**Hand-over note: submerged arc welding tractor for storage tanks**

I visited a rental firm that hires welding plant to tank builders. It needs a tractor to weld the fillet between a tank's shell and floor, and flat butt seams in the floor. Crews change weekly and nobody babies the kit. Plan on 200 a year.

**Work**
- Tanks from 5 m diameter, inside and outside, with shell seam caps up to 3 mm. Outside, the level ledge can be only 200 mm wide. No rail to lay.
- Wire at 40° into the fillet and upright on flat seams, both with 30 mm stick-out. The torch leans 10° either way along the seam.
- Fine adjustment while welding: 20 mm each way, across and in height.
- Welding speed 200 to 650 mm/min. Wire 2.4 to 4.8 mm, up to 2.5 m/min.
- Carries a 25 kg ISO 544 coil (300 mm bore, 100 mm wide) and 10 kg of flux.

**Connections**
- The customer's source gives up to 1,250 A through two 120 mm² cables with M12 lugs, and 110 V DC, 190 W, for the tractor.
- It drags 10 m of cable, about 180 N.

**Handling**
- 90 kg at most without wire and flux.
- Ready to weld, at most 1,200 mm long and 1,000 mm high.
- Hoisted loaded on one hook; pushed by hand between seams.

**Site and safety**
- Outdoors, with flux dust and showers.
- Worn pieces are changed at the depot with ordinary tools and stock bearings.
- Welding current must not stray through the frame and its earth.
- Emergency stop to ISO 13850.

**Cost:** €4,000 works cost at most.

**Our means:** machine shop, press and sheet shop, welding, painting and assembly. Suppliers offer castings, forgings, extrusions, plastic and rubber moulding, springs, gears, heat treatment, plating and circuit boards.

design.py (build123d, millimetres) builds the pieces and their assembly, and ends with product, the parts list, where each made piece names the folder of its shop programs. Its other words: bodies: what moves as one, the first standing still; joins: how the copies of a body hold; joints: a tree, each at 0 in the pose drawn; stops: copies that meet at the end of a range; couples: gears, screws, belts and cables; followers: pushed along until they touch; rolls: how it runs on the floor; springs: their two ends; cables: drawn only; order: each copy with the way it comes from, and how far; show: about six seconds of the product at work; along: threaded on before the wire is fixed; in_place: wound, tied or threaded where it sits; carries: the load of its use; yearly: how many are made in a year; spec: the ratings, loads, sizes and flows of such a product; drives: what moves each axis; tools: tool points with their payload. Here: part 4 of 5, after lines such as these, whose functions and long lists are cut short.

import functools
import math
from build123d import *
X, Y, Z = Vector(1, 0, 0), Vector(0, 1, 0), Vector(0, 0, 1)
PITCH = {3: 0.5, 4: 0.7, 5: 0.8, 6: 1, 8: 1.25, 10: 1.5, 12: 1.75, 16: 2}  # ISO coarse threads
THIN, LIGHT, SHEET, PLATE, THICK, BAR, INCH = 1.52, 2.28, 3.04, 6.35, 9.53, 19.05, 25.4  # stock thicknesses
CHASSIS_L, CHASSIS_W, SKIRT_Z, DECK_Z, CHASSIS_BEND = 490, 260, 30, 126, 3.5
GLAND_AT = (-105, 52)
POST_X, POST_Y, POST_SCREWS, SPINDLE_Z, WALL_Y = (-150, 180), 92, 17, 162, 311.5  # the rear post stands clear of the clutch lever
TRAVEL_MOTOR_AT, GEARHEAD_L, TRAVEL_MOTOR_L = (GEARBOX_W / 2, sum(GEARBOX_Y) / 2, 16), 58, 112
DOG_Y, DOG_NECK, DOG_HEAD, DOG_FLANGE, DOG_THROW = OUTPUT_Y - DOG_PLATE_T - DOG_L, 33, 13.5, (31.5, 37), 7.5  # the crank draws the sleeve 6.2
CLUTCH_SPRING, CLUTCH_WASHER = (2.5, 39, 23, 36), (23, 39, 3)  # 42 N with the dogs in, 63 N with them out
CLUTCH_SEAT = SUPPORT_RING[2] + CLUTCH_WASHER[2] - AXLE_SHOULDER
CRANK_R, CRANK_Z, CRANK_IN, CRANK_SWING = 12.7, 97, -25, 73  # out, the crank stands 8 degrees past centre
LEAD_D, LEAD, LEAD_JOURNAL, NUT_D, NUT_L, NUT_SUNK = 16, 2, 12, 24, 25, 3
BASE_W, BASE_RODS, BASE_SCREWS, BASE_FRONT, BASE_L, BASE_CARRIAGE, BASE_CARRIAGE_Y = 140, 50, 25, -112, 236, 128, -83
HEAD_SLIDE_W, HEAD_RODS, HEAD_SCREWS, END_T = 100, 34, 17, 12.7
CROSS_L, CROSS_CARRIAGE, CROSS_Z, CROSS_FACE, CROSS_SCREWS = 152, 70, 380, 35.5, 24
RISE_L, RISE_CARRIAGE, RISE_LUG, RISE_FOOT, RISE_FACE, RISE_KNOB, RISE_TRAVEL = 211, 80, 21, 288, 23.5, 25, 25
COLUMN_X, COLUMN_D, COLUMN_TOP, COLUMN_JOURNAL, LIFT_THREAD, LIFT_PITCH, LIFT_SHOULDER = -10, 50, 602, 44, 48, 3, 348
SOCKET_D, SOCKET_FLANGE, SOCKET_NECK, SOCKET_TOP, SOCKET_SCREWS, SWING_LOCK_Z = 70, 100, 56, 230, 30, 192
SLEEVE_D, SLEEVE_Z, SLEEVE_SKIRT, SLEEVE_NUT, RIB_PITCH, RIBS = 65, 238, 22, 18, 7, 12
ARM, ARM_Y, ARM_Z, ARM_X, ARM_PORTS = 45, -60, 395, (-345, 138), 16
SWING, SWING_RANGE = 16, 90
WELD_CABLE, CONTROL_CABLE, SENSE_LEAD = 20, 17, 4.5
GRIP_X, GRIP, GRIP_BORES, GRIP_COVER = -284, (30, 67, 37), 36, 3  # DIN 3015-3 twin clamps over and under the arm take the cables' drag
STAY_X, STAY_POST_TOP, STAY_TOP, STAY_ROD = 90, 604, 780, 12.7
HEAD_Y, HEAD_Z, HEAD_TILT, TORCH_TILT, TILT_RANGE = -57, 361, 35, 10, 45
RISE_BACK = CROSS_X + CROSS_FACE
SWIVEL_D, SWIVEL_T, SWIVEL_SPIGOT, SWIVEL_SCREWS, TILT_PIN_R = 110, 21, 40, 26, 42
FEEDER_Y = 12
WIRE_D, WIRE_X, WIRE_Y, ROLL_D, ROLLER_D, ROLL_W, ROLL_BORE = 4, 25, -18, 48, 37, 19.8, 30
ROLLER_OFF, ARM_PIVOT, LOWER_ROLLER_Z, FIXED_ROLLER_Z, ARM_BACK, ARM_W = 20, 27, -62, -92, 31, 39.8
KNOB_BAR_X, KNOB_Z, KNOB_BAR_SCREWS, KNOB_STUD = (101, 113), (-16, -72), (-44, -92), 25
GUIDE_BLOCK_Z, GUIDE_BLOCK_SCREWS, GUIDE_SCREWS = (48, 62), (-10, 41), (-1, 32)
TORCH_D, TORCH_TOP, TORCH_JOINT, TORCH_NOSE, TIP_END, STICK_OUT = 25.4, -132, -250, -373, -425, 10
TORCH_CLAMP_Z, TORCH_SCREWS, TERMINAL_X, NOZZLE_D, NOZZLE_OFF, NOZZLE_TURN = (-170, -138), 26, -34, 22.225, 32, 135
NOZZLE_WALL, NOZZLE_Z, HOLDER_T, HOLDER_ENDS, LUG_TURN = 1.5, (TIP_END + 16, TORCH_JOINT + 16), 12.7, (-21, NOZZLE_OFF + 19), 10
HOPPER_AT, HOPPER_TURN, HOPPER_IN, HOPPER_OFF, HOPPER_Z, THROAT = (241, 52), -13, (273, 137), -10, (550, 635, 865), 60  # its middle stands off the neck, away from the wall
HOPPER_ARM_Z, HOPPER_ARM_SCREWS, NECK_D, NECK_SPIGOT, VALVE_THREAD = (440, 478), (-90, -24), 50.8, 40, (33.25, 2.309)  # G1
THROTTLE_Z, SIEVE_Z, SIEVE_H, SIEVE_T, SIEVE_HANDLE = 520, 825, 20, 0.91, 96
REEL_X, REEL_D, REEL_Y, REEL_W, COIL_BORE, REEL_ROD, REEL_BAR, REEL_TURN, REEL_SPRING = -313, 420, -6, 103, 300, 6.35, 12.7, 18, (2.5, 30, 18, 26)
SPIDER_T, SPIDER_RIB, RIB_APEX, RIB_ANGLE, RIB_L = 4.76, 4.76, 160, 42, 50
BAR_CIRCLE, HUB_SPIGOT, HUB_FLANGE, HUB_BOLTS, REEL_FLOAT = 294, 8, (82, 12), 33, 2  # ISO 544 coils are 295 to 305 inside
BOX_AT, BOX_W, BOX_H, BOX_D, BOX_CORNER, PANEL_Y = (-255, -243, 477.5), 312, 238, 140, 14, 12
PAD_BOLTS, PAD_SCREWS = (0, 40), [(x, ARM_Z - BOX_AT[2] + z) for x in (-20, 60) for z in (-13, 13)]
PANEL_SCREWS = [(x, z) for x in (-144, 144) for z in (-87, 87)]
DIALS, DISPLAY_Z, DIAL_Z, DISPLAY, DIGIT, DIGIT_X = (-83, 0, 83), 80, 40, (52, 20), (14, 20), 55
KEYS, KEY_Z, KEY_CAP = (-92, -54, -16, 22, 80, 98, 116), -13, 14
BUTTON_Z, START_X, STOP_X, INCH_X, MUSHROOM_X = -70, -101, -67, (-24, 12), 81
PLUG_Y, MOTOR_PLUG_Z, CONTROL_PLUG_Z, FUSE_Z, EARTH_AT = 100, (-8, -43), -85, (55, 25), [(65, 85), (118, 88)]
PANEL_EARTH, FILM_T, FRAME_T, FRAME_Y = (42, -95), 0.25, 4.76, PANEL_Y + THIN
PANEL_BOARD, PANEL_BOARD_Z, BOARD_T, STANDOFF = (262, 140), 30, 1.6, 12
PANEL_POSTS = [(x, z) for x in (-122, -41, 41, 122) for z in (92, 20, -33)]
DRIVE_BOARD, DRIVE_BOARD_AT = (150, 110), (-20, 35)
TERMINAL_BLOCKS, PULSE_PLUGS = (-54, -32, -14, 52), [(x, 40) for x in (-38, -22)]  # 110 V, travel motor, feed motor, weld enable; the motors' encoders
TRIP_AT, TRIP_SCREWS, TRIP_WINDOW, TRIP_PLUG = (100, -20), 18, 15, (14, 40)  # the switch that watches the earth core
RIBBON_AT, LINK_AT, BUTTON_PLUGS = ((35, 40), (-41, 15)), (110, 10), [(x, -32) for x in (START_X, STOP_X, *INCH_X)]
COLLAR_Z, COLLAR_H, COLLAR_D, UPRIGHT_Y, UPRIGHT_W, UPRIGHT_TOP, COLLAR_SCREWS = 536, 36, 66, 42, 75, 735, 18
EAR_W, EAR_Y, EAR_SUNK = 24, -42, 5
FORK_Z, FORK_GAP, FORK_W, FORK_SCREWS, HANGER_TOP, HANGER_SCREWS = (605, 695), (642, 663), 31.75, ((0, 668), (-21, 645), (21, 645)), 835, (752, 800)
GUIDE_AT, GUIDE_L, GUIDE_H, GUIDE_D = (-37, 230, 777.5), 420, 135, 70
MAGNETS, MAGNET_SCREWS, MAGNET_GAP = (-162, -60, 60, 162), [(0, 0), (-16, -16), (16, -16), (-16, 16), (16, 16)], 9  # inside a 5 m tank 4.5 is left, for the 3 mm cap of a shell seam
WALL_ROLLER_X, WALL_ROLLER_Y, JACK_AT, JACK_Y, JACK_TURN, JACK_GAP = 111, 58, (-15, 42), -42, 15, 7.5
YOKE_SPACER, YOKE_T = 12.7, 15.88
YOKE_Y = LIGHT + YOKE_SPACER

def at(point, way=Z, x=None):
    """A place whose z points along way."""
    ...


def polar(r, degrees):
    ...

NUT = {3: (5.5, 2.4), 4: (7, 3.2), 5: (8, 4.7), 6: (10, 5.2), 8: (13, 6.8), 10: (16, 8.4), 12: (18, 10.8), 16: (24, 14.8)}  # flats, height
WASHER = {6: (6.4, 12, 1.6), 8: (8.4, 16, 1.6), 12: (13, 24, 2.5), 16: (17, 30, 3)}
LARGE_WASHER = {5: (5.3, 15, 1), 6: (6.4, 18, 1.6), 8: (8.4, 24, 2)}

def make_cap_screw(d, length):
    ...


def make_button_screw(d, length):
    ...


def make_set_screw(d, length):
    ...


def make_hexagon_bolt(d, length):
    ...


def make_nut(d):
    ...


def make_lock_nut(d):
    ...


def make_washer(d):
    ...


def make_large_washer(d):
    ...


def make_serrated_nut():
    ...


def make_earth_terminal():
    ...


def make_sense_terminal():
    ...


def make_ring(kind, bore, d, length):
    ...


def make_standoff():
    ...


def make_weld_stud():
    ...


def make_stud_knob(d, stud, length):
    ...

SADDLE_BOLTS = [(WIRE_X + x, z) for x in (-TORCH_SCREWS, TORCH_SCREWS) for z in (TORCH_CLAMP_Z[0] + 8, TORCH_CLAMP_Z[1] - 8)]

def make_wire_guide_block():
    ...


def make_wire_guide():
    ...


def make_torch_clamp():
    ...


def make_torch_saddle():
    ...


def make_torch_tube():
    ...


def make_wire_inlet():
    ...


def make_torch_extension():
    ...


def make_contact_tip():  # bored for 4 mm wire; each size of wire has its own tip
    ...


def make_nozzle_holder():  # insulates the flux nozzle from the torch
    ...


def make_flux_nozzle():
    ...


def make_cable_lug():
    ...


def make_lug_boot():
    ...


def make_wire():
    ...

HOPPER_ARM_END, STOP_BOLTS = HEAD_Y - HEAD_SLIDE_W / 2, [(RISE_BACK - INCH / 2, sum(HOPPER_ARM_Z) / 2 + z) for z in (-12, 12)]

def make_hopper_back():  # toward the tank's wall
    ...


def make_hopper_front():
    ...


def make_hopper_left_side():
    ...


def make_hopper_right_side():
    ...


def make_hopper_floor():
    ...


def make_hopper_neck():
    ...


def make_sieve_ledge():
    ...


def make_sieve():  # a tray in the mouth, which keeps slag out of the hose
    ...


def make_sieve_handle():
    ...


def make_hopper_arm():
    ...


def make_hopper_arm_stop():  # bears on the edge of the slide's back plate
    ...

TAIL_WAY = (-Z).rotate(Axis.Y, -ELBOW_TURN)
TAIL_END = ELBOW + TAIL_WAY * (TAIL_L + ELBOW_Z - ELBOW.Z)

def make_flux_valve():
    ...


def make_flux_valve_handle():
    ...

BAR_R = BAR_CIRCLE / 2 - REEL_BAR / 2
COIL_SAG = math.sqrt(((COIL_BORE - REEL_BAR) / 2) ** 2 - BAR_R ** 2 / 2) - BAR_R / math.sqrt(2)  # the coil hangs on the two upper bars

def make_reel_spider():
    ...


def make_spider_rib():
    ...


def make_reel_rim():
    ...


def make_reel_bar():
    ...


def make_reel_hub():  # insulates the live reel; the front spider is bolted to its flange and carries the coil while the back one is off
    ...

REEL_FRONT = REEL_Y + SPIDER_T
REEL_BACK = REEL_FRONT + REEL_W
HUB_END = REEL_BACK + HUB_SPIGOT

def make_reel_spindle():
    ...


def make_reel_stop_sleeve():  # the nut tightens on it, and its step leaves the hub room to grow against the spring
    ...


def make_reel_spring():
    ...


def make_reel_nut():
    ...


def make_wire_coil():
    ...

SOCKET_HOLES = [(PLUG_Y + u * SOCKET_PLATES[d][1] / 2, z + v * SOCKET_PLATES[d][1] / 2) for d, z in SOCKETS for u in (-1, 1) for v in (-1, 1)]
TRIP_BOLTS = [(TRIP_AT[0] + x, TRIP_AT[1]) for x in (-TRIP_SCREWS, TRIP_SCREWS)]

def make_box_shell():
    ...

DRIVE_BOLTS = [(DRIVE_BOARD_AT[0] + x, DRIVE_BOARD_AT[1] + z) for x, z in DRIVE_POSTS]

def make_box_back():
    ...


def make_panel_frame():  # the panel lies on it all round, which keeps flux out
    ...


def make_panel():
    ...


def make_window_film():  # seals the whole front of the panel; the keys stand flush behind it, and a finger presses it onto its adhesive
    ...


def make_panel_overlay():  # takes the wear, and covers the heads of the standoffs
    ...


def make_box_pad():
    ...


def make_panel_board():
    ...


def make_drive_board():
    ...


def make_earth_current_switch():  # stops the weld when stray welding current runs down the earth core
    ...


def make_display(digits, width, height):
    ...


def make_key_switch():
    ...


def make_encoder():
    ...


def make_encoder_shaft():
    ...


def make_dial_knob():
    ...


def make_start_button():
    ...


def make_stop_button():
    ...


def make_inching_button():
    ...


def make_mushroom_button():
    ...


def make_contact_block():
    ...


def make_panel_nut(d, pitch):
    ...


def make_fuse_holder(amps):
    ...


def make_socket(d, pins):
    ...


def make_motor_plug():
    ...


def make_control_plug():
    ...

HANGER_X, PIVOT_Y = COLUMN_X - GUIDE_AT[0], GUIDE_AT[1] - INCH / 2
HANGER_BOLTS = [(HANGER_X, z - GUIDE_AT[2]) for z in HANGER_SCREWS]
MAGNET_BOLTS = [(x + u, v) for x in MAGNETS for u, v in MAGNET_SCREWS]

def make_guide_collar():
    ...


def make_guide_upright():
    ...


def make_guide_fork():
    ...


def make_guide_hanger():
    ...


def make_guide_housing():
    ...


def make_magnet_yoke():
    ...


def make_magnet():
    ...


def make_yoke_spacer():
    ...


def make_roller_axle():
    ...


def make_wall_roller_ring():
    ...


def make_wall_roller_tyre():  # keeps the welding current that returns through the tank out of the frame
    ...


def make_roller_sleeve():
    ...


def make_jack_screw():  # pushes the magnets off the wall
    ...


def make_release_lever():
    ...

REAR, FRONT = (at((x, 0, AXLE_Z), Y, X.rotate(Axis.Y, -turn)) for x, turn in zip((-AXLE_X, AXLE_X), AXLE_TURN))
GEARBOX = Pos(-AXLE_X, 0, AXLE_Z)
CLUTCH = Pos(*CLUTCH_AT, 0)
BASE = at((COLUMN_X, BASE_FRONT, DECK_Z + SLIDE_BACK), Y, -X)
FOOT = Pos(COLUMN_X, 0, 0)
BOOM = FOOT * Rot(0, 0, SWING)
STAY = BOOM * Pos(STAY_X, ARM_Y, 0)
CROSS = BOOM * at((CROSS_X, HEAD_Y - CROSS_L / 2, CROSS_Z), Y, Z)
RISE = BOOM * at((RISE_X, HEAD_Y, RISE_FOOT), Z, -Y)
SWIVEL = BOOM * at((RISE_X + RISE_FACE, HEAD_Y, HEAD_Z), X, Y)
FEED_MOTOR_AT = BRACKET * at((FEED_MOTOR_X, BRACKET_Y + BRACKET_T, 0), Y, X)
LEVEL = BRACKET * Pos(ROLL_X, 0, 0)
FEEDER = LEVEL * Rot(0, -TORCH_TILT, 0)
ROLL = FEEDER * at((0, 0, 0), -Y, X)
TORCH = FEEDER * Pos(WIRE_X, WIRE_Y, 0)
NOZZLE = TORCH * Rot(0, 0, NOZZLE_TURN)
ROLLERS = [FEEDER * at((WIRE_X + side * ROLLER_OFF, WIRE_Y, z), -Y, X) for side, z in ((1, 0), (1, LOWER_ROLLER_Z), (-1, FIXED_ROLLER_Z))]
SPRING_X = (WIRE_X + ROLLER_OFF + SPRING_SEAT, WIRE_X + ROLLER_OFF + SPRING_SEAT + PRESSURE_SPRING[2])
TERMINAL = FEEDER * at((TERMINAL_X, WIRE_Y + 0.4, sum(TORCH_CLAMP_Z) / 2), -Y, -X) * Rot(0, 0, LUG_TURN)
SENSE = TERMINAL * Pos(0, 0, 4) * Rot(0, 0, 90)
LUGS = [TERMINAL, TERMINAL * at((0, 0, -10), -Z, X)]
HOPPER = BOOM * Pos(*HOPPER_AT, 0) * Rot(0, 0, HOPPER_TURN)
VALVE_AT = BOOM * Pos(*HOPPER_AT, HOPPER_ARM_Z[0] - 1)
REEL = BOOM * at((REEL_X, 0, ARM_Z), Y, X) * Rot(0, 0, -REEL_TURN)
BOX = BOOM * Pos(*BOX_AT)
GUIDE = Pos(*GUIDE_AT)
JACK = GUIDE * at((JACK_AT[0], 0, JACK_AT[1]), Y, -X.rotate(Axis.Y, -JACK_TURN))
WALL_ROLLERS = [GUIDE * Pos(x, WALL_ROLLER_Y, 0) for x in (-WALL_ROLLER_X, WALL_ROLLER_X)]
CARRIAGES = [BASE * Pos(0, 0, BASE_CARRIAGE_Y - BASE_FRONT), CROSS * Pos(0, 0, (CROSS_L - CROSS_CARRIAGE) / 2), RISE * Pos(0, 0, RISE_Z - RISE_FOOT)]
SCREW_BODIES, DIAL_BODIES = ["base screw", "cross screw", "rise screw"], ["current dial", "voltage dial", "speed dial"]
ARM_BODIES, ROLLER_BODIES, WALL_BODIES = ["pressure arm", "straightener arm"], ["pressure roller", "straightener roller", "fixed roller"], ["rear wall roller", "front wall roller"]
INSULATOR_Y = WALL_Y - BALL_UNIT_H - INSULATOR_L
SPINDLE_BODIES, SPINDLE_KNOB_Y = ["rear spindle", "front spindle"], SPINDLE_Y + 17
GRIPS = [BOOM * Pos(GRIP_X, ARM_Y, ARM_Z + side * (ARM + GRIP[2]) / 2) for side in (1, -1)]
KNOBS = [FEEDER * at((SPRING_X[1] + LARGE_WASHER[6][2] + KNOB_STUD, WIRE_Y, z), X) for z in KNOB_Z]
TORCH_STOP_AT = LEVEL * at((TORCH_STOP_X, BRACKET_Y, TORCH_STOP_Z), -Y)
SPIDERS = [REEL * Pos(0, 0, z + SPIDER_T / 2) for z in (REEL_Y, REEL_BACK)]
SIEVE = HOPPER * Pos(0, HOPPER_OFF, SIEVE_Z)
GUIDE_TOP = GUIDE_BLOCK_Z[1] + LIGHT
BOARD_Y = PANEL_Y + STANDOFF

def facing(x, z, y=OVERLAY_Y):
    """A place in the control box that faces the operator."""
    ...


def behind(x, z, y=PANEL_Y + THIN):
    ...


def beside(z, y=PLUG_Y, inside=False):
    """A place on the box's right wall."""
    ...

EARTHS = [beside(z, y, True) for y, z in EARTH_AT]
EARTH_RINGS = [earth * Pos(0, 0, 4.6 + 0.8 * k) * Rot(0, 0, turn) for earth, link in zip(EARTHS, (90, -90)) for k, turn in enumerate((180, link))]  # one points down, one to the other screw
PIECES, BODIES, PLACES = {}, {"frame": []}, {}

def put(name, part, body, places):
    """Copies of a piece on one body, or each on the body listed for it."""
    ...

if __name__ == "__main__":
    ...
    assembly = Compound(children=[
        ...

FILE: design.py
        *put("Wire guide block", make_wire_guide_block(), "torch", LEVEL),  # Wire guide block
        *put("Guide block screw", make_cap_screw(5, 35), "torch", [LEVEL * at((x, -13, sum(GUIDE_BLOCK_Z) / 2), -Y) for x in GUIDE_BLOCK_SCREWS]),  # Guide block screw
        *put("Wire guide", make_wire_guide(), "torch", LEVEL * Pos(0, 0, GUIDE_BLOCK_Z[1])),  # Wire guide
        *put("Wire guide washer", make_washer(6), "torch", [LEVEL * Pos(x, -4, GUIDE_TOP) for x in GUIDE_SCREWS]),  # Wire guide washer
        *put("Wire guide screw", make_cap_screw(6, 16), "torch", [LEVEL * Pos(x, -4, GUIDE_TOP + 1.6) for x in GUIDE_SCREWS]),  # Wire guide screw
        *put("Torch clamp", make_torch_clamp(), "torch", FEEDER),  # Torch clamp
        *put("Torch saddle", make_torch_saddle(), "torch", FEEDER),  # Torch saddle
        *put("Saddle screw", make_cap_screw(6, 20), "torch", [FEEDER * at((x, WIRE_Y - 8, z), -Y) for x, z in SADDLE_BOLTS]),  # Saddle screw
        *put("Torch tube", make_torch_tube(), "torch", TORCH),  # Torch tube
        *put("Wire inlet", make_wire_inlet(), "torch", TORCH * Pos(0, 0, TORCH_TOP)),  # Wire inlet
        *put("Torch extension", make_torch_extension(), "torch", TORCH),  # Torch extension
        *put("Contact tip", make_contact_tip(), "torch", TORCH),  # Contact tip
        *put("Nozzle holder", make_nozzle_holder(), "torch", NOZZLE * Pos(0, 0, TORCH_JOINT - HOLDER_T)),  # Nozzle holder
        *put("Flux nozzle", make_flux_nozzle(), "torch", NOZZLE * Pos(NOZZLE_OFF, 0, 0)),  # Flux nozzle
        *put("Nozzle set screw", make_set_screw(5, 8), "torch", [NOZZLE * at((x + side * (d / 2 + 8), 0, TORCH_JOINT - HOLDER_T / 2), X * side) for x, side, d in ((0, -1, TORCH_D), (NOZZLE_OFF, 1, NOZZLE_D))]),  # Nozzle set screw
        *put("Cable lug", make_cable_lug(), "lugs", LUGS),  # Cable lug
        *put("Lug boot", make_lug_boot(), "lugs", [lug * at((0, 0, 10), X) for lug in LUGS]),  # Lug boot
        *put("Sense terminal", make_sense_terminal(), "lugs", SENSE),  # Sense terminal
        *put("Terminal bolt", make_hexagon_bolt(12, 35), "lugs", LUGS[1] * Pos(0, 0, 4)),  # Terminal bolt
        *put("Terminal washer", make_washer(12), "lugs", TERMINAL * Pos(0, 0, 4.8)),  # Terminal washer
        *put("Terminal nut", make_nut(12), "lugs", TERMINAL * Pos(0, 0, 4.8 + WASHER[12][2])),  # Terminal nut
        *put("Wire", make_wire(), "wire", TORCH),  # Wire
        *put("Hopper arm", make_hopper_arm(), "cross slide", BOOM),  # Hopper arm
        *put("Hopper arm screw", make_cap_screw(8, 35), "cross slide", [BOOM * at((RISE_BACK - INCH, y, sum(HOPPER_ARM_Z) / 2), -X) for y in HOPPER_ARM_SCREWS]),  # Hopper arm screw
        *put("Hopper arm stop", make_hopper_arm_stop(), "cross slide", BOOM),  # Hopper arm stop
        *put("Hopper stop screw", make_cap_screw(6, 12), "cross slide", [BOOM * at((x, HOPPER_ARM_END - SHEET, z), -Y) for x, z in STOP_BOLTS]),  # Hopper stop screw
        *put("Hopper back", make_hopper_back(), "cross slide", HOPPER),  # Hopper back
        *put("Hopper front", make_hopper_front(), "cross slide", HOPPER * Rot(0, 0, 180)),  # Hopper front
        *put("Hopper left side", make_hopper_left_side(), "cross slide", HOPPER * Rot(0, 0, 90)),  # Hopper left side
        *put("Hopper right side", make_hopper_right_side(), "cross slide", HOPPER * Rot(0, 0, 270)),  # Hopper right side
        *put("Hopper floor", make_hopper_floor(), "cross slide", HOPPER),  # Hopper floor
        *put("Hopper neck", make_hopper_neck(), "cross slide", HOPPER),  # Hopper neck
        *put("Sieve ledge", make_sieve_ledge(), "cross slide", [HOPPER * Rot(0, 0, turn) for turn in (90, 270)]),  # Sieve ledge
        *put("Sieve", make_sieve(), "cross slide", SIEVE),  # Sieve
        *put("Sieve handle", make_sieve_handle(), "cross slide", SIEVE * Pos(0, 0, SIEVE_T)),  # Sieve handle
        *put("Sieve handle screw", make_button_screw(4, 8), "cross slide", [SIEVE * at((side * SIEVE_HANDLE / 2, 0, 0), -Z) for side in (-1, 1)]),  # Sieve handle screw
        *put("Throttle bolt", make_hexagon_bolt(10, 40), "cross slide", HOPPER * at((52.5, 0, THROTTLE_Z), X)),  # Throttle bolt
        *put("Throttle nut", make_nut(10), "cross slide", HOPPER * at((NECK_D / 2, 0, THROTTLE_Z), X)),  # Throttle nut
        *put("Hopper knob", make_stud_knob(32, 8, 16), "cross slide", BOOM * at((HOPPER_AT[0] + NECK_SPIGOT / 2 + 15.95, HOPPER_AT[1], sum(HOPPER_ARM_Z) / 2), X)),  # Hopper knob
        *put("Flux valve", make_flux_valve(), "cross slide", VALVE_AT),  # Flux valve
        *put("Flux valve handle", make_flux_valve_handle(), "valve handle", VALVE_AT),  # Flux valve handle
        *put("Reel spindle", make_reel_spindle(), "arm", REEL),  # Reel spindle
        *put("Spindle washer", make_washer(16), "arm", REEL * at((0, 0, ARM_Y - ARM / 2), -Z)),  # Spindle washer
        *put("Spindle nut", make_nut(16), "arm", REEL * at((0, 0, ARM_Y - ARM / 2 - WASHER[16][2]), -Z)),  # Spindle nut
        *put("Reel hub", make_reel_hub(), "reel", REEL * Pos(0, 0, REEL_FRONT)),  # Reel hub
        *put("Reel spider", make_reel_spider(), "reel", [REEL * Pos(0, 0, z) for z in (REEL_Y, REEL_BACK)]),  # Reel spider
        *put("Reel rim", make_reel_rim(), "reel", SPIDERS),  # Reel rim
        *put("Spider rib", make_spider_rib(), "reel", [spider * Rot(0, 0, 90 * k) * Pos(RIB_APEX, 0, side * (SPIDER_T + SPIDER_RIB) / 2) for spider, side in zip(SPIDERS, (-1, 1)) for k in range(4)]),  # Spider rib
        *put("Reel hub screw", make_button_screw(6, 30), "reel", [REEL * at((*polar(HUB_BOLTS, 90 * k), REEL_Y), -Z) for k in range(4)]),  # Reel hub screw
        *put("Reel hub washer", make_washer(6), "reel", [REEL * Pos(*polar(HUB_BOLTS, 90 * k), REEL_FRONT + HUB_FLANGE[1]) for k in range(4)]),  # Reel hub washer
        *put("Reel hub nut", make_lock_nut(6), "reel", [REEL * Pos(*polar(HUB_BOLTS, 90 * k), REEL_FRONT + HUB_FLANGE[1] + WASHER[6][2]) for k in range(4)]),  # Reel hub nut
        *put("Reel bar", make_reel_bar(), "reel", [REEL * Pos(*polar(BAR_R, 90 * k), REEL_FRONT) for k in range(4)]),  # Reel bar
        *put("Reel front screw", make_button_screw(6, 16), "reel", [REEL * at((*polar(BAR_R, 90 * k), REEL_Y), -Z) for k in range(4)]),  # Reel front screw
        *put("Reel back screw", make_stud_knob(32, 6, 16), "reel", [REEL * Pos(*polar(BAR_R, 90 * k), REEL_BACK + SPIDER_T) for k in range(4)]),  # Reel back screw
        *put("Wire coil", make_wire_coil(), "reel", REEL * Pos(*polar(COIL_SAG, 135), REEL_FRONT + 1.5)),  # Wire coil
        *put("Reel friction washer", make_ring("washer", 20.5, 40, 4), "arm", REEL * Pos(0, 0, HUB_END)),  # Reel friction washer
        *put("Reel stop sleeve", make_reel_stop_sleeve(), "arm", REEL * Pos(0, 0, HUB_END - REEL_FLOAT)),  # Reel stop sleeve
        *put("Reel spring", make_reel_spring(), "arm", REEL * Pos(0, 0, HUB_END + 4)),  # Reel spring
        *put("Reel nut", make_reel_nut(), "arm", REEL * Pos(0, 0, HUB_END + 4 + REEL_SPRING[2])),  # Reel nut
        *put("Box shell", make_box_shell(), "arm", BOX),  # Box shell
        *put("Box back", make_box_back(), "arm", BOX),  # Box back
        *put("Panel frame", make_panel_frame(), "arm", BOX),  # Panel frame
        *put("Box pad", make_box_pad(), "arm", BOX),  # Box pad
        *put("Pad screw", make_cap_screw(5, 16), "arm", [facing(x, z, BOX_D - SHEET) for x, z in PAD_SCREWS]),  # Pad screw
        *put("Pad washer", make_large_washer(8), "arm", [BOOM * at((BOX_AT[0] + x, ARM_Y + ARM / 2, ARM_Z), Y) for x in PAD_BOLTS]),  # Pad washer
        *put("Pad bolt", make_cap_screw(8, 60), "arm", [BOOM * at((BOX_AT[0] + x, ARM_Y + ARM / 2 + LARGE_WASHER[8][2], ARM_Z), Y) for x in PAD_BOLTS]),  # Pad bolt
        *put("Drive board standoff", make_standoff(), "arm", [facing(x, z, BOX_D) for x, z in DRIVE_BOLTS]),  # Drive board standoff
        *put("Drive board", make_drive_board(), "arm", facing(*DRIVE_BOARD_AT, BOX_D - STANDOFF)),  # Drive board
        *put("Drive board screw", make_button_screw(3, 10), "arm", [facing(x, z, BOX_D - STANDOFF - BOARD_T) for x, z in DRIVE_BOLTS]),  # Drive board screw
        *put("Motor socket", make_socket(20, 7), "arm", [beside(z) for z in MOTOR_PLUG_Z]),  # Motor socket
        *put("Motor plug", make_motor_plug(), "arm", [beside(z) * Pos(0, 0, 4) for z in MOTOR_PLUG_Z]),  # Motor plug
        *put("Control socket", make_socket(24, 12), "arm", beside(CONTROL_PLUG_Z)),  # Control socket
        *put("Control plug", make_control_plug(), "arm", beside(CONTROL_PLUG_Z) * Pos(0, 0, 4)),  # Control plug
        *put("Flange screw", make_button_screw(3, 10), "arm", [beside(z, y) * Pos(0, 0, 3) for y, z in SOCKET_HOLES]),  # Flange screw
        *put("Flange nut", make_lock_nut(3), "arm", [beside(z, y, True) for y, z in SOCKET_HOLES]),  # Flange nut
        *put("Fuse holder", make_fuse_holder(3.15), "arm", [beside(z) for z in FUSE_Z]),  # Fuse holder
        *put("Fuse holder nut", make_panel_nut(12, 1), "arm", [beside(z, inside=True) for z in FUSE_Z]),  # Fuse holder nut
        *put("Earth screw", make_button_screw(4, 16), "arm", [beside(z, y) for y, z in EARTH_AT]),  # Earth screw
        *put("Earth nut", make_serrated_nut(), "arm", EARTHS),  # Earth nut
        *put("Earth terminal", make_earth_terminal(), "arm", EARTH_RINGS),  # Earth terminal
        *put("Earth lock nut", make_lock_nut(4), "arm", [earth * Pos(0, 0, 6.2) for earth in EARTHS]),  # Earth lock nut
        *put("Earth current switch", make_earth_current_switch(), "arm", facing(*TRIP_AT, BOX_D - SHEET)),  # Earth current switch
        *put("Current switch screw", make_button_screw(4, 8), "arm", [behind(x, z, BOX_D) for x, z in TRIP_BOLTS]),  # Current switch screw
        *put("Panel", make_panel(), "arm", BOX),  # Panel
        *put("Window film", make_window_film(), "arm", BOX),  # Window film
        *put("Panel overlay", make_panel_overlay(), "arm", BOX),  # Panel overlay
        *put("Panel screw", make_button_screw(4, 8), "arm", [facing(x, z) for x, z in PANEL_SCREWS]),  # Panel screw
        *put("Panel standoff", make_standoff(), "arm", [behind(x, z, PANEL_Y) for x, z in PANEL_POSTS]),  # Panel standoff
        *put("Panel board", make_panel_board(), "arm", facing(0, PANEL_BOARD_Z, BOARD_Y + BOARD_T)),  # Panel board
        *put("Panel earth stud", make_weld_stud(), "arm", behind(*PANEL_EARTH)),  # Panel earth stud
        *put("Panel earth nut", make_nut(4), "arm", behind(*PANEL_EARTH) * Pos(0, 0, 1)),  # Panel earth nut
        *put("Panel board screw", make_button_screw(3, 10), "arm", [behind(x, z, BOARD_Y + BOARD_T) for x, z in PANEL_POSTS]),  # Panel board screw
        *put("Display", make_display(4, *DISPLAY), "arm", [facing(x, DISPLAY_Z, BOARD_Y) for x in DIALS]),  # Display
        *put("Program display", make_display(1, *DIGIT), "arm", facing(DIGIT_X, KEY_Z, BOARD_Y)),  # Program display
        *put("Key switch", make_key_switch(), "arm", [facing(x, KEY_Z, BOARD_Y) for x in KEYS]),  # Key switch
        *put("Encoder", make_encoder(), "arm", [facing(x, DIAL_Z, BOARD_Y) for x in DIALS]),  # Encoder
        *put("Encoder shaft", make_encoder_shaft(), DIAL_BODIES, [facing(x, DIAL_Z, BOARD_Y) for x in DIALS]),  # Encoder shaft
        *put("Dial knob", make_dial_knob(), DIAL_BODIES, [facing(x, DIAL_Z, PANEL_Y - 1) for x in DIALS]),  # Dial knob
        *put("Start button", make_start_button(), "arm", facing(START_X, BUTTON_Z)),  # Start button
        *put("Stop button", make_stop_button(), "arm", facing(STOP_X, BUTTON_Z)),  # Stop button
        *put("Button nut", make_panel_nut(16, 1), "arm", [behind(x, BUTTON_Z) for x in (START_X, STOP_X)]),  # Button nut
        *put("Inching button", make_inching_button(), "arm", [facing(x, BUTTON_Z) for x in INCH_X]),  # Inching button
        *put("Inching button nut", make_panel_nut(12, 1), "arm", [behind(x, BUTTON_Z) for x in INCH_X]),  # Inching button nut
        *put("Emergency stop", make_mushroom_button(), "arm", facing(MUSHROOM_X, BUTTON_Z)),  # Emergency stop
        *put("Emergency stop contacts", make_contact_block(), "arm", behind(MUSHROOM_X, BUTTON_Z)),  # Emergency stop contacts
        *put("Guide collar", make_guide_collar(), "guide", FOOT * Pos(0, 0, COLLAR_Z)),  # Guide collar
        *put("Collar pinch screw", make_cap_screw(8, 30), "guide", FOOT * at((EAR_W / 2 - EAR_SUNK, EAR_Y, COLLAR_Z + COLLAR_H / 2), X)),  # Collar pinch screw
        *put("Collar pinch nut", make_nut(8), "guide", FOOT * at((-EAR_W / 2, EAR_Y, COLLAR_Z + COLLAR_H / 2), -X, Z)),  # Collar pinch nut
        *put("Guide upright", make_guide_upright(), "guide", FOOT * Pos(0, UPRIGHT_Y, 0)),  # Guide upright
        *put("Upright screw", make_cap_screw(8, 35), "guide", [FOOT * at((x, UPRIGHT_Y + INCH, COLLAR_Z + COLLAR_H / 2), Y) for x in (-COLLAR_SCREWS, COLLAR_SCREWS)]),  # Upright screw
        *put("Guide fork", make_guide_fork(), "guide", FOOT),  # Guide fork
        *put("Fork screw", make_cap_screw(8, 35), "guide", [FOOT * at((x, UPRIGHT_Y + 8.5, z), -Y) for x, z in FORK_SCREWS]),  # Fork screw
        *put("Guide hanger", make_guide_hanger(), "guide", FOOT * Pos(0, PIVOT_Y, 0)),  # Guide hanger
        *put("Fork sleeve", make_ring("spacer sleeve", 13, 22, FORK_GAP[1] - FORK_GAP[0]), "guide", FOOT * Pos(0, PIVOT_Y, FORK_GAP[0])),  # Fork sleeve
        *put("Hanger bolt", make_cap_screw(12, 110), "guide", FOOT * at((0, PIVOT_Y, FORK_Z[0]), -Z)),  # Hanger bolt
        *put("Hanger screw", make_cap_screw(8, 45), "guide", [GUIDE * at((x, 8.5 - INCH, z), -Y) for x, z in HANGER_BOLTS]),  # Hanger screw
        *put("Guide housing", make_guide_housing(), "guide", GUIDE),  # Guide housing
        *put("Yoke spacer", make_yoke_spacer(), "guide", [GUIDE * at((x, LIGHT, z), Y) for x, z in HANGER_BOLTS]),  # Yoke spacer
        *put("Magnet yoke", make_magnet_yoke(), "guide", GUIDE * Pos(0, YOKE_Y, 0)),  # Magnet yoke
        *put("Magnet", make_magnet(), "guide", [GUIDE * at((x, YOKE_Y + YOKE_T, 0), Y, X) for x in MAGNETS]),  # Magnet
        *put("Magnet screw", make_cap_screw(6, 25), "guide", [GUIDE * at((x, YOKE_Y, z), -Y) for x, z in MAGNET_BOLTS]),  # Magnet screw
        *put("Roller axle", make_roller_axle(), "guide", WALL_ROLLERS),  # Roller axle
        *put("Roller sleeve", make_roller_sleeve(), "guide", WALL_ROLLERS),  # Roller sleeve
        *put("Wall roller inner", make_wall_roller_ring(), "guide", [roller * Pos(0, 0, -7) for roller in WALL_ROLLERS]),  # Wall roller inner
        *put("Wall roller outer", make_wall_roller_tyre(), WALL_BODIES, [roller * Pos(0, 0, -7) for roller in WALL_ROLLERS]),  # Wall roller outer
        *put("Roller axle washer", make_washer(8), "guide", [roller * at((0, 0, side * GUIDE_H / 2), Z * side) for roller in WALL_ROLLERS for side in (-1, 1)]),  # Roller axle washer
        *put("Roller axle screw", make_cap_screw(8, 16), "guide", [roller * at((0, 0, side * (GUIDE_H / 2 + WASHER[8][2])), Z * side) for roller in WALL_ROLLERS for side in (-1, 1)]),  # Roller axle screw
        *put("Jack screw", make_jack_screw(), "jack screw", JACK),  # Jack screw
        *put("Release lever", make_release_lever(), "jack screw", JACK * Pos(0, 0, JACK_Y - 7.94)),  # Release lever
        *put("Release lever washer", make_washer(12), "jack screw", JACK * at((0, 0, JACK_Y - 7.94), -Z)),  # Release lever washer
        *put("Release lever nut", make_nut(12), "jack screw", JACK * at((0, 0, JACK_Y - 10.44), -Z)),  # Release lever nut
    ])


# ---------------------------------------------------------------- joints, order of assembly, cables

def point(place, *local):
    return [round(v, 4) for v in (place * Pos(*(local or (0, 0, 0)))).position]


def direction(place, way=Z):
    return [round(v, 6) for v in (place * Pos(way)).position - place.position]


def joint(name, kind, on, moves, place, way=Z, **more):
    return {"name": name, "type": kind, "on": on, "moves": moves, "at": point(place), "axis": direction(place, way), **more}


def copies(*names):
    """All copies of the pieces named, or single copies."""
    return [copy for name in names for copy in PLACES if name in (copy, copy.rpartition("-")[0])]


def fit(way, travel, *names):
    """Each of the names comes in from that direction."""
    return [{"put": copies(*name.split(" + ")), "from": list(way), "travel": travel} for name in names]


def push(way, travel, *names):
    """Each copy comes in along a direction of its own; those that are parallel share a step."""
    steps = {}
    for name in names:
        for copy in copies(name):
            steps.setdefault((name, *direction(PLACES[copy], way)), []).append(copy)
    return [{"put": put_in, "from": list(key[1:]), "travel": travel} for key, put_in in steps.items()]


def group(name, way, travel, *steps):
    return [{"group": name, "steps": [step for some in steps for step in some]}, {"put": ["@" + name], "from": list(way), "travel": travel}]


def joined(how, *pairs):
    """Each copy of the first piece with the copy of the second that has its number, or with the only one."""
    return [[a, b, how] for first, second in pairs for a, b in zip(copies(first), copies(second) * len(copies(first)))]


def cable(d, finish, *stations):
    """A cable through (body, place, x, y, z) stations."""
    spots = [Vector(point(*station[1:])) for station in stations]
    legs = [(b - a).normalized() for a, b in zip(spots, spots[1:])]
    ways = [(a + b).normalized() for a, b in zip(legs[:1] + legs, legs + legs[-1:])]
    return {"d": d, "finish": finish, "through": [[station[0], list(spot), list(way)] for station, spot, way in zip(stations, spots, ways)]}


def along(body, *spots):
    """Stations that are given along the arm."""
    return [(body, BOOM, *spot) for spot in spots]


def gripped(n, side):
    """The straight run through a bore of one of the two cable clamps."""
    return [("arm", GRIPS[n], x, side * GRIP_BORES / 2, 0) for x in (GRIP[0], GRIP[0] / 2, -GRIP[0] / 2, -GRIP[0])]


def trailing(offset):
    """Where the supply cables leave the tractor, side by side, and drop to the floor."""
    return along("frame", (-505, -150 + offset, 300), (-555, -150 + offset, 240), (-575, -150 + offset, 120), (-610, -150 + offset, 30), (-700, -150 + offset, 11))


def lead(finish, *spots, d=2):
    """A wire inside the control box."""
    return cable(d, finish + " plastic", *(("arm", BOX, *spot) for spot in spots))


def axle_steps(n, *middle):
    near, far = 2 * n - 1, 2 * n
    ends = [step for k, way in ((near, -Y), (far, Y)) for step in fit(way, 110, f"Bearing support ring-{k}", f"Axle bearing inner-{k} + Axle bearing outer-{k}", f"Bearing block-{k}")]
    return [fit(Z, 50, f"Axle-{n}"), *middle, push(X, 20, f"Sprocket key-{n}"), fit(Y, 160, f"Sprocket-{n}"), push(Z, 15, f"Sprocket set screw-{n}"), ends]


def slide_steps(name, n, first, second, *bushes):
    """Carriage, screw and rods go between the two end plates on the bench."""
    along = Vector(direction(CARRIAGES[n - 1]))
    out = -along if n < 3 else along
    return [fit(Z, 50, f"{name} carriage"), fit(-along, 40, f"Slide nut-{n}"), push(-Z, 30, f"{name} rod bush"), fit(out, 260, f"{name} screw", f"{name} rod"), fit(out, 80, bushes[0], first), fit(-out, 80, bushes[1], second), push(Z, 30, f"{name} rod screw")]


def roller_steps(n):
    """A wire roller with a bearing pressed in from each side."""
    rings = lambda k: f"Roller bearing outer-{k} + Roller bearing inner-{k}"
    return [fit(OUT, 20, f"Wire roller-{n}"), fit(-OUT, 20, rings(2 * n - 1)), fit(OUT, 20, rings(2 * n))]


def knob_steps(n):
    return group(f"knob {n}", RIGHT, 45, fit(RIGHT, 20, f"Pressure knob-{n}"), fit(-RIGHT, 40, f"Knob lock nut-{n}"))


ARM_X_WAY, ARM_Y_WAY = Vector(direction(BOOM, X)), Vector(direction(BOOM, Y))
OUT, UP_WIRE, RIGHT = (Vector(direction(FEEDER, way)) for way in (-Y, Z, X))
WORLD = Location()
RISE_PLAY = (-RISE_TRAVEL, RISE_TRAVEL)
BASE_PLAY = (BASE_FRONT + BAR - BASE_CARRIAGE_Y, BASE_FRONT + BASE_L - BAR - BASE_CARRIAGE - BASE_CARRIAGE_Y)
CROSS_PLAY = ((CROSS_CARRIAGE - CROSS_L) / 2 + END_T, (CROSS_L - CROSS_CARRIAGE) / 2 - END_T)
LIFT_PLAY = (SOCKET_TOP - SLEEVE_Z, LIFT_SHOULDER - SLEEVE_Z - SLEEVE_NUT)
SWING_PLAY, HEAD_PLAY, TORCH_PLAY = ((-span - pose, span - pose) for span, pose in ((SWING_RANGE, SWING), (TILT_RANGE, HEAD_TILT), (TILT_RANGE, TORCH_TILT)))
FILLET = {"head tilt": 40 - HEAD_TILT}
RAISED = {"lift sleeve": LIFT_PLAY[1] * 360 / LIFT_PITCH}
STOP_OUT = 40 * 360 / PITCH[5]
SPINDLE_PLAY = (POST_Y + INCH / 2 + NUT[16][1] - INSULATOR_Y + 8, POST_Y - INCH / 2 - SPINDLE_KNOB_Y - 8)
KNOB_PLAY = (KNOB_BAR_X[1] + 5 - SPRING_X[1] - LARGE_WASHER[6][2] - KNOB_STUD, KNOB_BAR_X[0] - SPRING_X[1] - LARGE_WASHER[6][2])
JACK_STROKE = (-INCH - JACK_Y) * 360 / PITCH[16]
CONTROL_LOOP = [(-29, -143, 390.5), (4, -150, 384), (39, -162, 348), (104, -190, 262), (72, -170, 212)]
WELD_LOOPS = [  # from the lugs, wide of the lift handle, over the arm to their clamp
    [(201, 30, 201), (137, -29, 211), (75, -126, 240), (0, -139, 277), (-42, -106, 355), (-45, -97, 462), (-114, -84, 503), (-205, -77, 448)],
    [(195, 53, 201), (128, -9, 227), (63, -134, 269), (-25, -153, 308), (-60, -118, 362), (-69, -91, 462), (-124, -52, 490), (-206, -40, 445)]]
CONDUIT = [(-245, 40, 678), (-151, 15, 725), (-47, -20, 757), (57, -60, 750), (132, -90, 709), (211, -125, 633), (272, -150, 558), (317, -162, 498)]
INLET, FUSES = (BOX_W / 2 - 16, PLUG_Y, CONTROL_PLUG_Z), [(BOX_W / 2 - 30, PLUG_Y, z) for z in FUSE_Z]
STOP_POLES = [(MUSHROOM_X, PANEL_Y + THIN + 46, BUTTON_Z + z) for z in (10, -10)]
TERMINALS = [(DRIVE_BOARD_AT[0] + x, BOX_D - STANDOFF - 6, DRIVE_BOARD_AT[1] - DRIVE_BOARD[1] / 2 + 6) for x in TERMINAL_BLOCKS]
*PULSES, TRIP_IN = [(DRIVE_BOARD_AT[0] + x, BOX_D - STANDOFF - 6, DRIVE_BOARD_AT[1] + z) for x, z in (*PULSE_PLUGS, TRIP_PLUG)]
EARTH_IN, EARTH_LINK, EARTH_OUT, EARTH_ON = (tuple((BOX.inverse() * ring * Pos(18, 0, 2)).position) for ring in EARTH_RINGS)
turns = lambda play, pitch: [mm * 360 / pitch for mm in play]


product = {
    "name": "Submerged arc welding tractor with magnetic wall guide",
    "yearly": 200,
    "pieces": PIECES,
    "bodies": BODIES,
    "joins": [
        # The tyres are bonded to their rims by vulcanising; plates, films and boots are self-adhesive
        *joined("glue", ("Tyre", "Wheel"), ("Data plate", "Chassis"), ("Rating plate", "Feed motor"), ("Window film", "Panel"), ("Panel overlay", "Window film"), ("Lug boot", "Cable lug"), ("Thrust pad", "Pressure knob-2")),
        *joined("press", ("Axle bearing inner-1", "Axle-1"), ("Axle bearing inner-2", "Axle-1"), ("Axle bearing inner-3", "Axle-2"), ("Axle bearing inner-4", "Axle-2"), ("Lift bush", "Arm clamp"),
                *((f"Roller bearing outer-{k + 1}", f"Wire roller-{k // 2 + 1}") for k in range(6)),
                ("Crank pin", "Clutch shaft"), ("Clutch hub pin", "Clutch hub"), ("Clutch stem", "Clutch hub"), ("Swing pin", "Column"), ("Tilt pin", "Swivel flange"), ("Stay head", "Stay rod"), ("Wire inlet", "Torch tube"),
                ("Slide nut-1", "Base carriage"), ("Slide nut-2", "Cross carriage"), ("Slide nut-3", "Rise carriage"), ("Base rod bush", "Base carriage"), ("Cross rod bush", "Cross carriage"), ("Rise rod bush", "Rise carriage"), ("Wall roller inner", "Roller axle"),
                ("Handwheel pin-1", "Base screw"), ("Handwheel pin-2", "Cross screw"), ("Handwheel pin-3", "Rise screw"),
                ("Panel standoff", "Panel"), ("Drive board standoff", "Box back"), ("Dial knob", "Encoder shaft"), *zip(copies("Slide bush"), copies("Base end plate", "Head end plate"))),
        # MIG fillets and corner seams; the earth stud is shot on by capacitor discharge
        *joined("weld", ("Hopper front", "Hopper left side"), ("Hopper front", "Hopper right side"), ("Hopper back", "Hopper left side"), ("Hopper back", "Hopper right side"),
                ("Hopper front", "Hopper floor"), ("Hopper back", "Hopper floor"), ("Hopper left side", "Hopper floor"), ("Hopper right side", "Hopper floor"), ("Hopper neck", "Hopper floor"),
                ("Sieve ledge-1", "Hopper left side"), ("Sieve ledge-2", "Hopper right side"),
                ("Reel rim", "Reel spider"), *((f"Spider rib-{k + 1}", f"Reel spider-{k // 4 + 1}") for k in range(8)), ("Box back", "Box shell"), ("Panel frame", "Box shell"), ("Panel earth stud", "Panel")),
        *joined("solder", ("Display", "Panel board"), ("Program display", "Panel board"), ("Key switch", "Panel board"), ("Encoder", "Panel board")),
        *joined("rests", ("Sieve", "Sieve ledge-1"), ("Sieve", "Sieve ledge-2")),
    ],
    "joints": [
        joint("travel", "hinge", "frame", "rear axle", REAR),
        joint("front axle", "hinge", "frame", "front axle", FRONT),
        joint("clutch", "hinge", "frame", "clutch lever", CLUTCH * Pos(0, 0, DECK_Z), range=[-CRANK_SWING, 0]),  # the clutch spring holds it out, past centre
        joint("dog sleeve", "slide", "rear axle", "dog sleeve", REAR * Pos(0, 0, DOG_Y), range=[-DOG_THROW, 0]),
        *(joint(body, "screw", "frame", body, at((x, POST_Y, SPINDLE_Z), Y), pitch=PITCH[16], range=turns(SPINDLE_PLAY, PITCH[16])) for body, x in zip(SPINDLE_BODIES, POST_X)),
        joint("base screw", "hinge", "frame", "base screw", BASE, -Z, range=turns(BASE_PLAY, LEAD)),
        joint("base slide", "slide", "frame", "table", BASE, range=BASE_PLAY),
        joint("swing", "hinge", "table", "column", FOOT * Pos(0, 0, SWING_LOCK_Z), range=SWING_PLAY, holds_by=["Swing lock-1", "Column-1"]),
        joint("lift sleeve", "screw", "column", "lift sleeve", FOOT * Pos(0, 0, SLEEVE_Z), pitch=LIFT_PITCH, range=turns(LIFT_PLAY, LIFT_PITCH), after=FILLET),
        joint("lift", "slide", "column", "arm", FOOT * Pos(0, 0, ARM_Z), range=LIFT_PLAY, holds_by=["Lift lock-1", "Column-1"]),
        joint("cross screw", "hinge", "arm", "cross screw", CROSS, -Z, range=turns(CROSS_PLAY, LEAD)),
        joint("cross slide", "slide", "arm", "cross slide", CROSS, range=CROSS_PLAY),
        joint("rise screw", "hinge", "cross slide", "rise screw", RISE, -Z, range=turns(RISE_PLAY, LEAD), after={**FILLET, "lift sleeve": 1200}),  # both heights on their stops would put the wire under the floor
        joint("rise slide", "slide", "cross slide", "rise slide", RISE, range=RISE_PLAY),
        joint("head tilt", "hinge", "rise slide", "head", SWIVEL * Pos(0, 0, SWIVEL_T), range=HEAD_PLAY, holds_by=["Head lock-1", "Head bracket-1"], after=RAISED),  # upright, the torch needs the arm raised off the floor

        # Inward the stop screw ends the tilt at 15 degrees. For the rest of the range it is taken out, the head is set low and clear of the chassis, and the lugs are bolted on steeper.
        joint("torch tilt", "hinge", "head", "torch", ROLL * Pos(0, 0, -FEEDER_Y), range=TORCH_PLAY, holds_by=["Torch lock washer-1", "Feeder plate-1"],
              after={**RAISED, "head tilt": TILT_RANGE - 1 - HEAD_TILT, "swing": 30, "rise screw": -4500, "cable lugs": 36, "torch stop": STOP_OUT}),
        joint("torch stop", "screw", "head", "torch stop", TORCH_STOP_AT, pitch=PITCH[5], range=[0, STOP_OUT], comes_out=True),
        joint("cable lugs", "hinge", "torch", "lugs", TERMINAL, range=[-108, 39], holds_by=["Cable lug-1", "Torch clamp-1"]),  # about their bolt, while it is slack
        joint("wire feed", "hinge", "head", "feed roll", ROLL, -Z, after=FILLET),
        joint("wire", "slide", "torch", "wire", TORCH, -Z, range=[-510, 20], comes_out=True, after=FILLET),
        joint("pressure arm", "hinge", "torch", "pressure arm", ROLLERS[0] * Pos(0, ARM_PIVOT, 0), range=[-4, 2.4], after={"wire feed": -1150}),  # wire of 2.4 to 4.8
        # The lower knob sets the straightener's bend, 2.4 a turn at the roller, from 8 open to 4 across the wire's line; its nut locks it
        joint("straightener knob", "screw", "torch", "straightener knob", KNOBS[1], pitch=PITCH[10], range=turns(KNOB_PLAY, PITCH[10]), after={"wire feed": -1150}),
        joint("straightener arm", "hinge", "torch", "straightener arm", ROLLERS[1] * Pos(0, -ARM_PIVOT, 0), -Z, range=[-11, 15], after={"wire feed": -1150}),
        *(joint(body, "hinge", on, body, place) for body, on, place in zip(ROLLER_BODIES, ARM_BODIES + ["torch"], ROLLERS)),
        joint("reel", "hinge", "arm", "reel", REEL, holds_by=["Reel friction washer-1", "Reel hub-1"]),
        joint("flux valve", "hinge", "cross slide", "valve handle", VALVE_AT * Pos(30, 0, -38), X, range=[0, 90], holds_by=["Flux valve-1", "Flux valve handle-1"]),
        joint("guide collar", "hinge", "column", "guide", FOOT * Pos(0, 0, COLLAR_Z), range=[-6, 128], holds_by=["Guide collar-1", "Column-1"]),  # keeps the guide at the wall when the arm swings
        joint("jack screw", "screw", "guide", "jack screw", JACK, pitch=PITCH[16], range=[-4600, JACK_STROKE], comes_out=True),
        *(joint(body, "hinge", "guide", body, place) for body, place in zip(WALL_BODIES, WALL_ROLLERS)),
        *(joint(body, "hinge", "arm", body, facing(x, DIAL_Z)) for body, x in zip(DIAL_BODIES, DIALS)),
    ],
    "stops": [{"joint": name, "at": end, "between": [moving, fixed]} for name, play, moving, pair in (
        ("base slide", BASE_PLAY, "Base carriage-1", ("Base end plate-1", "Base end plate-2")),
        ("cross slide", CROSS_PLAY, "Cross carriage-1", ("Head end plate-1", "Head end plate-2")),
        ("dog sleeve", (-DOG_THROW, 0), "Dog sleeve-1", ("Clutch spring washer-1", "Dog plate-1")),
        ("lift sleeve", turns(LIFT_PLAY, LIFT_PITCH), "Lift sleeve-1", ("Column socket-1", "Column-1")),
        ("clutch", (-CRANK_SWING, 0), "Crank pin-1", ("Clutch bush-1",) * 2),
        ("swing", SWING_PLAY, "Swing pin-1", ("Table-1",) * 2),
        ("head tilt", HEAD_PLAY, "Head bracket-1", ("Tilt pin-1",) * 2),
        ("torch tilt", TORCH_PLAY, "Feeder plate-1", ("Torch lock screw-1",) * 2)) for end, fixed in zip(play, pair)]
    + [{"joint": "rise slide", "at": RISE_PLAY[0], "between": ["Rise carriage-1", "Head end plate-4"]}, {"joint": "rise slide", "at": RISE_PLAY[1], "between": ["Slide nut-3", "Rise screw-1"]},
       {"joint": "jack screw", "at": JACK_STROKE, "between": ["Release lever-1", "Guide hanger-1"]}]
    + [{"joint": "straightener knob", "at": end, "between": pair} for end, pair in zip(turns(KNOB_PLAY, PITCH[10]), (["Pressure knob-2", "Knob lock nut-2"], ["Thrust pad-1", "Knob bar-1"]))]
    + [{"joint": body, "at": end, "between": [f"Spindle jam nut-{nut}", f"{fixed}-{n}"]} for n, body in enumerate(SPINDLE_BODIES, 1)
       for end, nut, fixed in zip(turns(SPINDLE_PLAY, PITCH[16]), (2 * n, 2 * n - 1), ("Spindle lock nut", "Guide post"))],
    "couples": [
        {"follows": "front axle", "drive": "travel", "between": ["Sprocket-2", "Sprocket-1"], "belt": "Chain-1"},
        *({"follows": f"{name.lower()} slide", "drive": f"{name.lower()} screw", "ratio": LEAD / 360, "between": [f"Slide nut-{n + 1}", f"{name} screw-1"]} for n, name in enumerate(("Base", "Cross", "Rise"))),
        {"follows": "wire", "drive": "wire feed", "between": ["Wire-1", "Feed roll-1"], "friction": True},
    ],
    "followers": [
        {"joint": "lift", "between": ["Lift bearing-1", "Lift bearing washer-1", "Lift sleeve-1"], "toward": -1},
        {"joint": "dog sleeve", "between": ["Dog sleeve-1", "Crank pin-1"], "toward": 1},
        {"joint": "straightener arm", "between": ["Straightener arm-1", "Thrust pad-1"], "toward": 1},
    ],
    "springs": [
        {"copy": "Pressure spring-1", "from": ["pressure arm", point(FEEDER, SPRING_X[0], WIRE_Y, KNOB_Z[0])], "to": ["torch", point(FEEDER, SPRING_X[1], WIRE_Y, KNOB_Z[0])]},
        {"copy": "Clutch spring-1", "from": ["rear axle", point(REAR, 0, 0, CLUTCH_SEAT)], "to": ["dog sleeve", point(REAR, 0, 0, CLUTCH_SEAT + CLUTCH_SPRING[2])]},
    ],
    "rolls": {"along": [1, 0, 0], "wheels": [["travel", "Tyre-1"], ["travel", "Tyre-2"], ["front axle", "Tyre-3"], ["front axle", "Tyre-4"]], "driven_by": "travel"},
    # 3000 rpm over 1350 gives 2.2 rpm, 980 mm/min; over 150 it gives 20 rpm, 3 m/min of wire. The worm holds the tractor at rest.
    "drives": [
        {"joint": "travel", "by": ["Travel motor-1", "Travel motor shaft-1"], "rated": 25, "peak": 38, "speed": 13.3},
        {"joint": "wire feed", "by": ["Feed motor-1", "Feed motor shaft-1"], "rated": 15, "peak": 20, "speed": 120},
    ],
    "tools": [{"on": "Contact tip-1", "at": point(TORCH, 0, 0, TIP_END), "payload_kg": 2}],  # the welding cables between their clamp and the torch
    "carries": [{"on": ["Hopper floor-1"], "newtons": 100}],  # 10 kg of flux
    "spec": {"grams": 90000, "volts": 110, "watts": 190, "loads": [
        {"on": "Lifting eye-1", "newtons": 1210, "way": [0, 0, 1]},  # hoisted with coil and flux
        {"on": "Weld cable clamp-2", "newtons": 180, "way": [-1, 0, 0]}]},  # dragging 10 m of cables
    # Rails, each insulated from the others, from the frame and from the tank.
    #   Welding: source outside, 20-45 V, 1250 A at most, through two 120 mm2 cables to the torch clamp, tube, tip and wire; it returns through the tank.
    #   110 V DC, 1.7 A: from the source by the control cable; the lower fuse and the emergency stop lie before the drive board.
    #   12 V, 0.8 A: from the isolating converter on the drive board to its relays, the motors' encoders and, by the ribbon, the panel board, which makes 5 V, 1 A.
    #   12 V, 80 mA: from a second module on the drive board, for the gates, on the 110 V return.
    # Travel motor (0.4 A): stage Q1, relay K1, middle plug. Feed motor (1 A): stage Q3, relay K2, top plug. Optocouplers drive the stages and report an overload,
    # at 0.6 and 1.3 A in the armatures. The earth core passes through a current switch on the same input; on either, the controller stops both motors and the weld.
    # Each motor's encoder, 12 pulses a turn, comes by a screened pair and return in its cable to the controller, which holds the speed. Neither motor has a brake.
    # Arc voltage: a fused sense lead from the terminal bolt runs with the cables straight to the source; nothing of the welding circuit enters the box.
    # Set points go to the source, and arc volts and amperes come back, by an isolated RS-485 pair in the control cable.
    # Weld enable: upper fuse, the stop's second contact and relay K3, control plug.
    # Start, stop and inching buttons: two cores each to the panel board, which carries the dials' encoders, the keys and the displays.
    "cables": [
        # welding cables, control cable and their tape
        *(cable(WELD_CABLE, "#3a3430 rubber", ("lugs", lug, 40, 0, 10), ("lugs", lug, 80, 0, 10), ("lugs", lug, 115, 0, 10), *along("arm", *WELD_LOOPS[k]), *gripped(0, 2 * k - 1),
                *along("arm", (-358, -80 + 34 * k, 427), (-404, -88 + 23 * k, 387), (-448, -103 + 22 * k, 333)), *trailing(22 + 22 * k)) for k, lug in enumerate(LUGS)),
        *(cable(WELD_CABLE + 4, "#1e2024 rubber", ("lugs", lug, 80, 0, 10), ("lugs", lug, 115, 0, 10), *along("arm", WELD_LOOPS[k][0])) for k, lug in enumerate(LUGS)),
        cable(CONTROL_CABLE, "#4a403a rubber", *along("arm", *CONTROL_LOOP, (-20, -160, 246), (-154, -148, 290), (-215, -88, 343)), *gripped(1, -1), *along("arm", (-367, -90, 349), (-420, -126, 326)), *trailing(0)),
        cable(21, "#1fc48c plastic", *along("arm", *CONTROL_LOOP[:3])),
        cable(40, "#1fc48c plastic", *along("arm", (-445, -134, 318)), trailing(11)[0], *along("frame", (-525, -139, 283))),
        cable(40, "#24242a plastic", *along("frame", (-525, -139, 283), (-555, -139, 240), (-567, -139, 180))),
        # motor cables and the arc sense lead
        cable(8, "#5a544e rubber", *along("arm", (-29, -143, 469.5), (2, -125, 440), (40, -112, 372), (92, -72, 340), (130, -42, 300), (185, 30, 280), (250, 100, 300), (320, 125, 370)), ("head", FEED_MOTOR_AT, -80, 0, 115), ("head", FEED_MOTOR_AT, -43, 0, 115)),
        cable(7, "#5a544e rubber", *along("arm", (-29, -143, 434.5), (-6, -124, 405), (-12, -138, 345), (-91, -104, 288), (-135, -20, 245)),
              *(("frame", WORLD, *spot) for spot in ((*GLAND_AT, 200), (*GLAND_AT, DECK_Z + 30), (*GLAND_AT, DECK_Z - 6), (*GLAND_AT, DECK_Z - 12), (-80, 52, 89), (30, 50, 86), (62, 32, 86), (48, 12, 86))),
              ("frame", GEARBOX * Pos(TRAVEL_MOTOR_AT), GEARHEAD_L + TRAVEL_MOTOR_L, 0, 0)),
        cable(SENSE_LEAD, "#7a746c rubber", ("lugs", SENSE, 44, 0, 3.6), ("lugs", SENSE, 60, 0, 3.6),
              *along("arm", (322, -80, 148), (294, -125, 140), (230, -130, 162), (165, -135, 196), (104, -128, 240), (74, -100, 307), (28, -96, 350), (-36, -86, 338), (-105, -80, 325), (-165, -58, 338), (-220, -44, 352)), *gripped(1, 1), *along("arm", (-365, -66, 346), (-425, -112, 326)), *trailing(11)),
        # welding wire from the coil through its conduit, which hangs from the stay
        cable(WIRE_D, "copper", *along("arm", (-430, 45, 553), (-345, 45, 615), CONDUIT[0])),
        cable(14, "#ecebf0 plastic", *along("arm", *CONDUIT[:-1]), ("torch", BOOM, *CONDUIT[-1])),
        cable(WIRE_D, "copper", ("torch", BOOM, *CONDUIT[-1]), ("torch", TORCH, -6, 0, 110), ("torch", TORCH, 0, 0, 75)),
        cable(2.5, "white plastic", ("arm", STAY, -29, 0, STAY_TOP - 8), ("arm", BOOM, *CONDUIT[3])),
        # flux hose, 22 bore: a stretch hose of 190 to 400, which follows the head and falls at 40 degrees or more wherever the wire reaches the corner; two clips hold it
        cable(28, "#b9b0a4 plastic", ("cross slide", VALVE_AT, *TAIL_END), ("cross slide", VALVE_AT, *(TAIL_END + TAIL_WAY * 15)), ("torch", FEEDER, -56, 40, -152), ("torch", FEEDER, -12, 12, -204), ("torch", NOZZLE, NOZZLE_OFF, 0, NOZZLE_Z[1])),
        # in the control box: 110 V through a fuse and the stop, and its return
        lead("red", INLET, (112, 100, -70), (108, 100, 0), FUSES[1]), lead("red", FUSES[1], (105, 85, 0), (92, 80, -55), STOP_POLES[0]), lead("red", STOP_POLES[0], (60, 90, -70), (-62, 112, -50), TERMINALS[0]),
        lead("blue", INLET, (90, 110, -90), (-57, 118, -58), TERMINALS[0]),
        # earth: through the current switch to the first screw, on to the panel and the second screw, and from there to the pad, which is bolted to the arm, and the two motors
        lead("green", INLET, (118, 108, -76), *((TRIP_AT[0], BOX_D - SHEET - TRIP_WINDOW, TRIP_AT[1] + z) for z in (-30, -12, 12, 28)), (122, 74, 34), EARTH_IN), lead("green", EARTH_LINK, EARTH_ON),
        lead("green", EARTH_LINK, (138, 86, 76), (134, 50, 50), (135, 48, -70), (100, 44, -105), (50, 36, -99), (PANEL_EARTH[0], PANEL_Y + THIN + 10, PANEL_EARTH[1])),
        lead("green", EARTH_ON, (136, 98, 82), (120, 124, 60), (72, 126, 15), (66, 124, -45), (PAD_SCREWS[-1][0], BOX_D - SHEET - 5, PAD_SCREWS[-1][1])),
        *(lead("green", EARTH_OUT, (142, 120, 40), (128, 116, z + 14), (BOX_W / 2 - 16, PLUG_Y, z)) for z in MOTOR_PLUG_Z),
        # motors and their encoders, the current switch's contact, weld enable, ribbon, link to the source and buttons
        *(lead("black", (BOX_W / 2 - 16, PLUG_Y, z), (110, PLUG_Y - 4, z - 8), (20, 104, -50 - 6 * k), (x + 10, 110, -44), (x, y, v), d=4) for k, (z, (x, y, v)) in enumerate(zip(MOTOR_PLUG_Z, TERMINALS[2:0:-1]))),
        *(lead("white", (BOX_W / 2 - 16, PLUG_Y, z), (105, 88, z + 15), (50, 90, 55 + 6 * k), (x + 8, 100, v), (x, y, v), d=3) for k, (z, (x, y, v)) in enumerate(zip(MOTOR_PLUG_Z, PULSES[::-1]))),
        *(lead("white", (TRIP_AT[0] - 12, BOX_D - SHEET - 20, TRIP_AT[1] + z), (74, 108, z - 8), (40, 92, 62 + z), (TRIP_IN[0] + 4, 102, TRIP_IN[2] + z), (TRIP_IN[0] - z, *TRIP_IN[1:]), d=1.5) for z in (-1.25, 1.25)),
        lead("yellow", INLET, (116, 92, -70), (114, 88, 30), FUSES[0]), lead("yellow", FUSES[0], (100, 92, 35), (100, 84, -66), STOP_POLES[1]),
        lead("yellow", STOP_POLES[1], (60, 85, -82), (34, 108, -60), TERMINALS[3]), lead("yellow", TERMINALS[3], (42, 116, -66), (100, 116, -96), INLET),
        lead("grey", (DRIVE_BOARD_AT[0] + RIBBON_AT[0][0], BOX_D - STANDOFF - 6, DRIVE_BOARD_AT[1] + RIBBON_AT[0][1]), (-10, 80, 40), (RIBBON_AT[1][0], BOARD_Y + 6, PANEL_BOARD_Z + RIBBON_AT[1][1]), d=1.3),
        lead("grey", (LINK_AT[0], BOARD_Y + 6, PANEL_BOARD_Z + LINK_AT[1]), (112, 60, 10), (112, 78, -70), INLET, d=3),
        *(lead("black", (x, PANEL_Y + depth, BUTTON_Z), (x, 58, -60), (x, 52, z - 4), (x, BOARD_Y + 6, z), d=3) for (x, z), depth in zip(BUTTON_PLUGS, (28, 28, 22, 22))),
    ],
    "order": [
        *fit(Z, 50, "Chassis", "Data plate", "Cable gland", "Guide post", "Clutch bush"), *push(Z, 20, "Gland nut", "Guide post screw", "Clutch bush screw", "Clutch bush nut"),
        *fit(-X, 30, "Handle"), *push(Z, 25, "Handle washer", "Handle screw"),
        *group("clutch crank", -Z, 120, fit(Z, 20, "Clutch shaft"), fit(-Z, 20, "Crank pin")), *fit(Z, 30, "Clutch hub"), *push(Z, 30, "Clutch hub pin", "Clutch stem", "Clutch ball"),
        *group("base slide", Z, 60, *slide_steps("Base", 1, "Base end plate-1", "Base end plate-2", "Slide bush-1", "Slide bush-2")), *push(Z, 20, "Base end screw"),
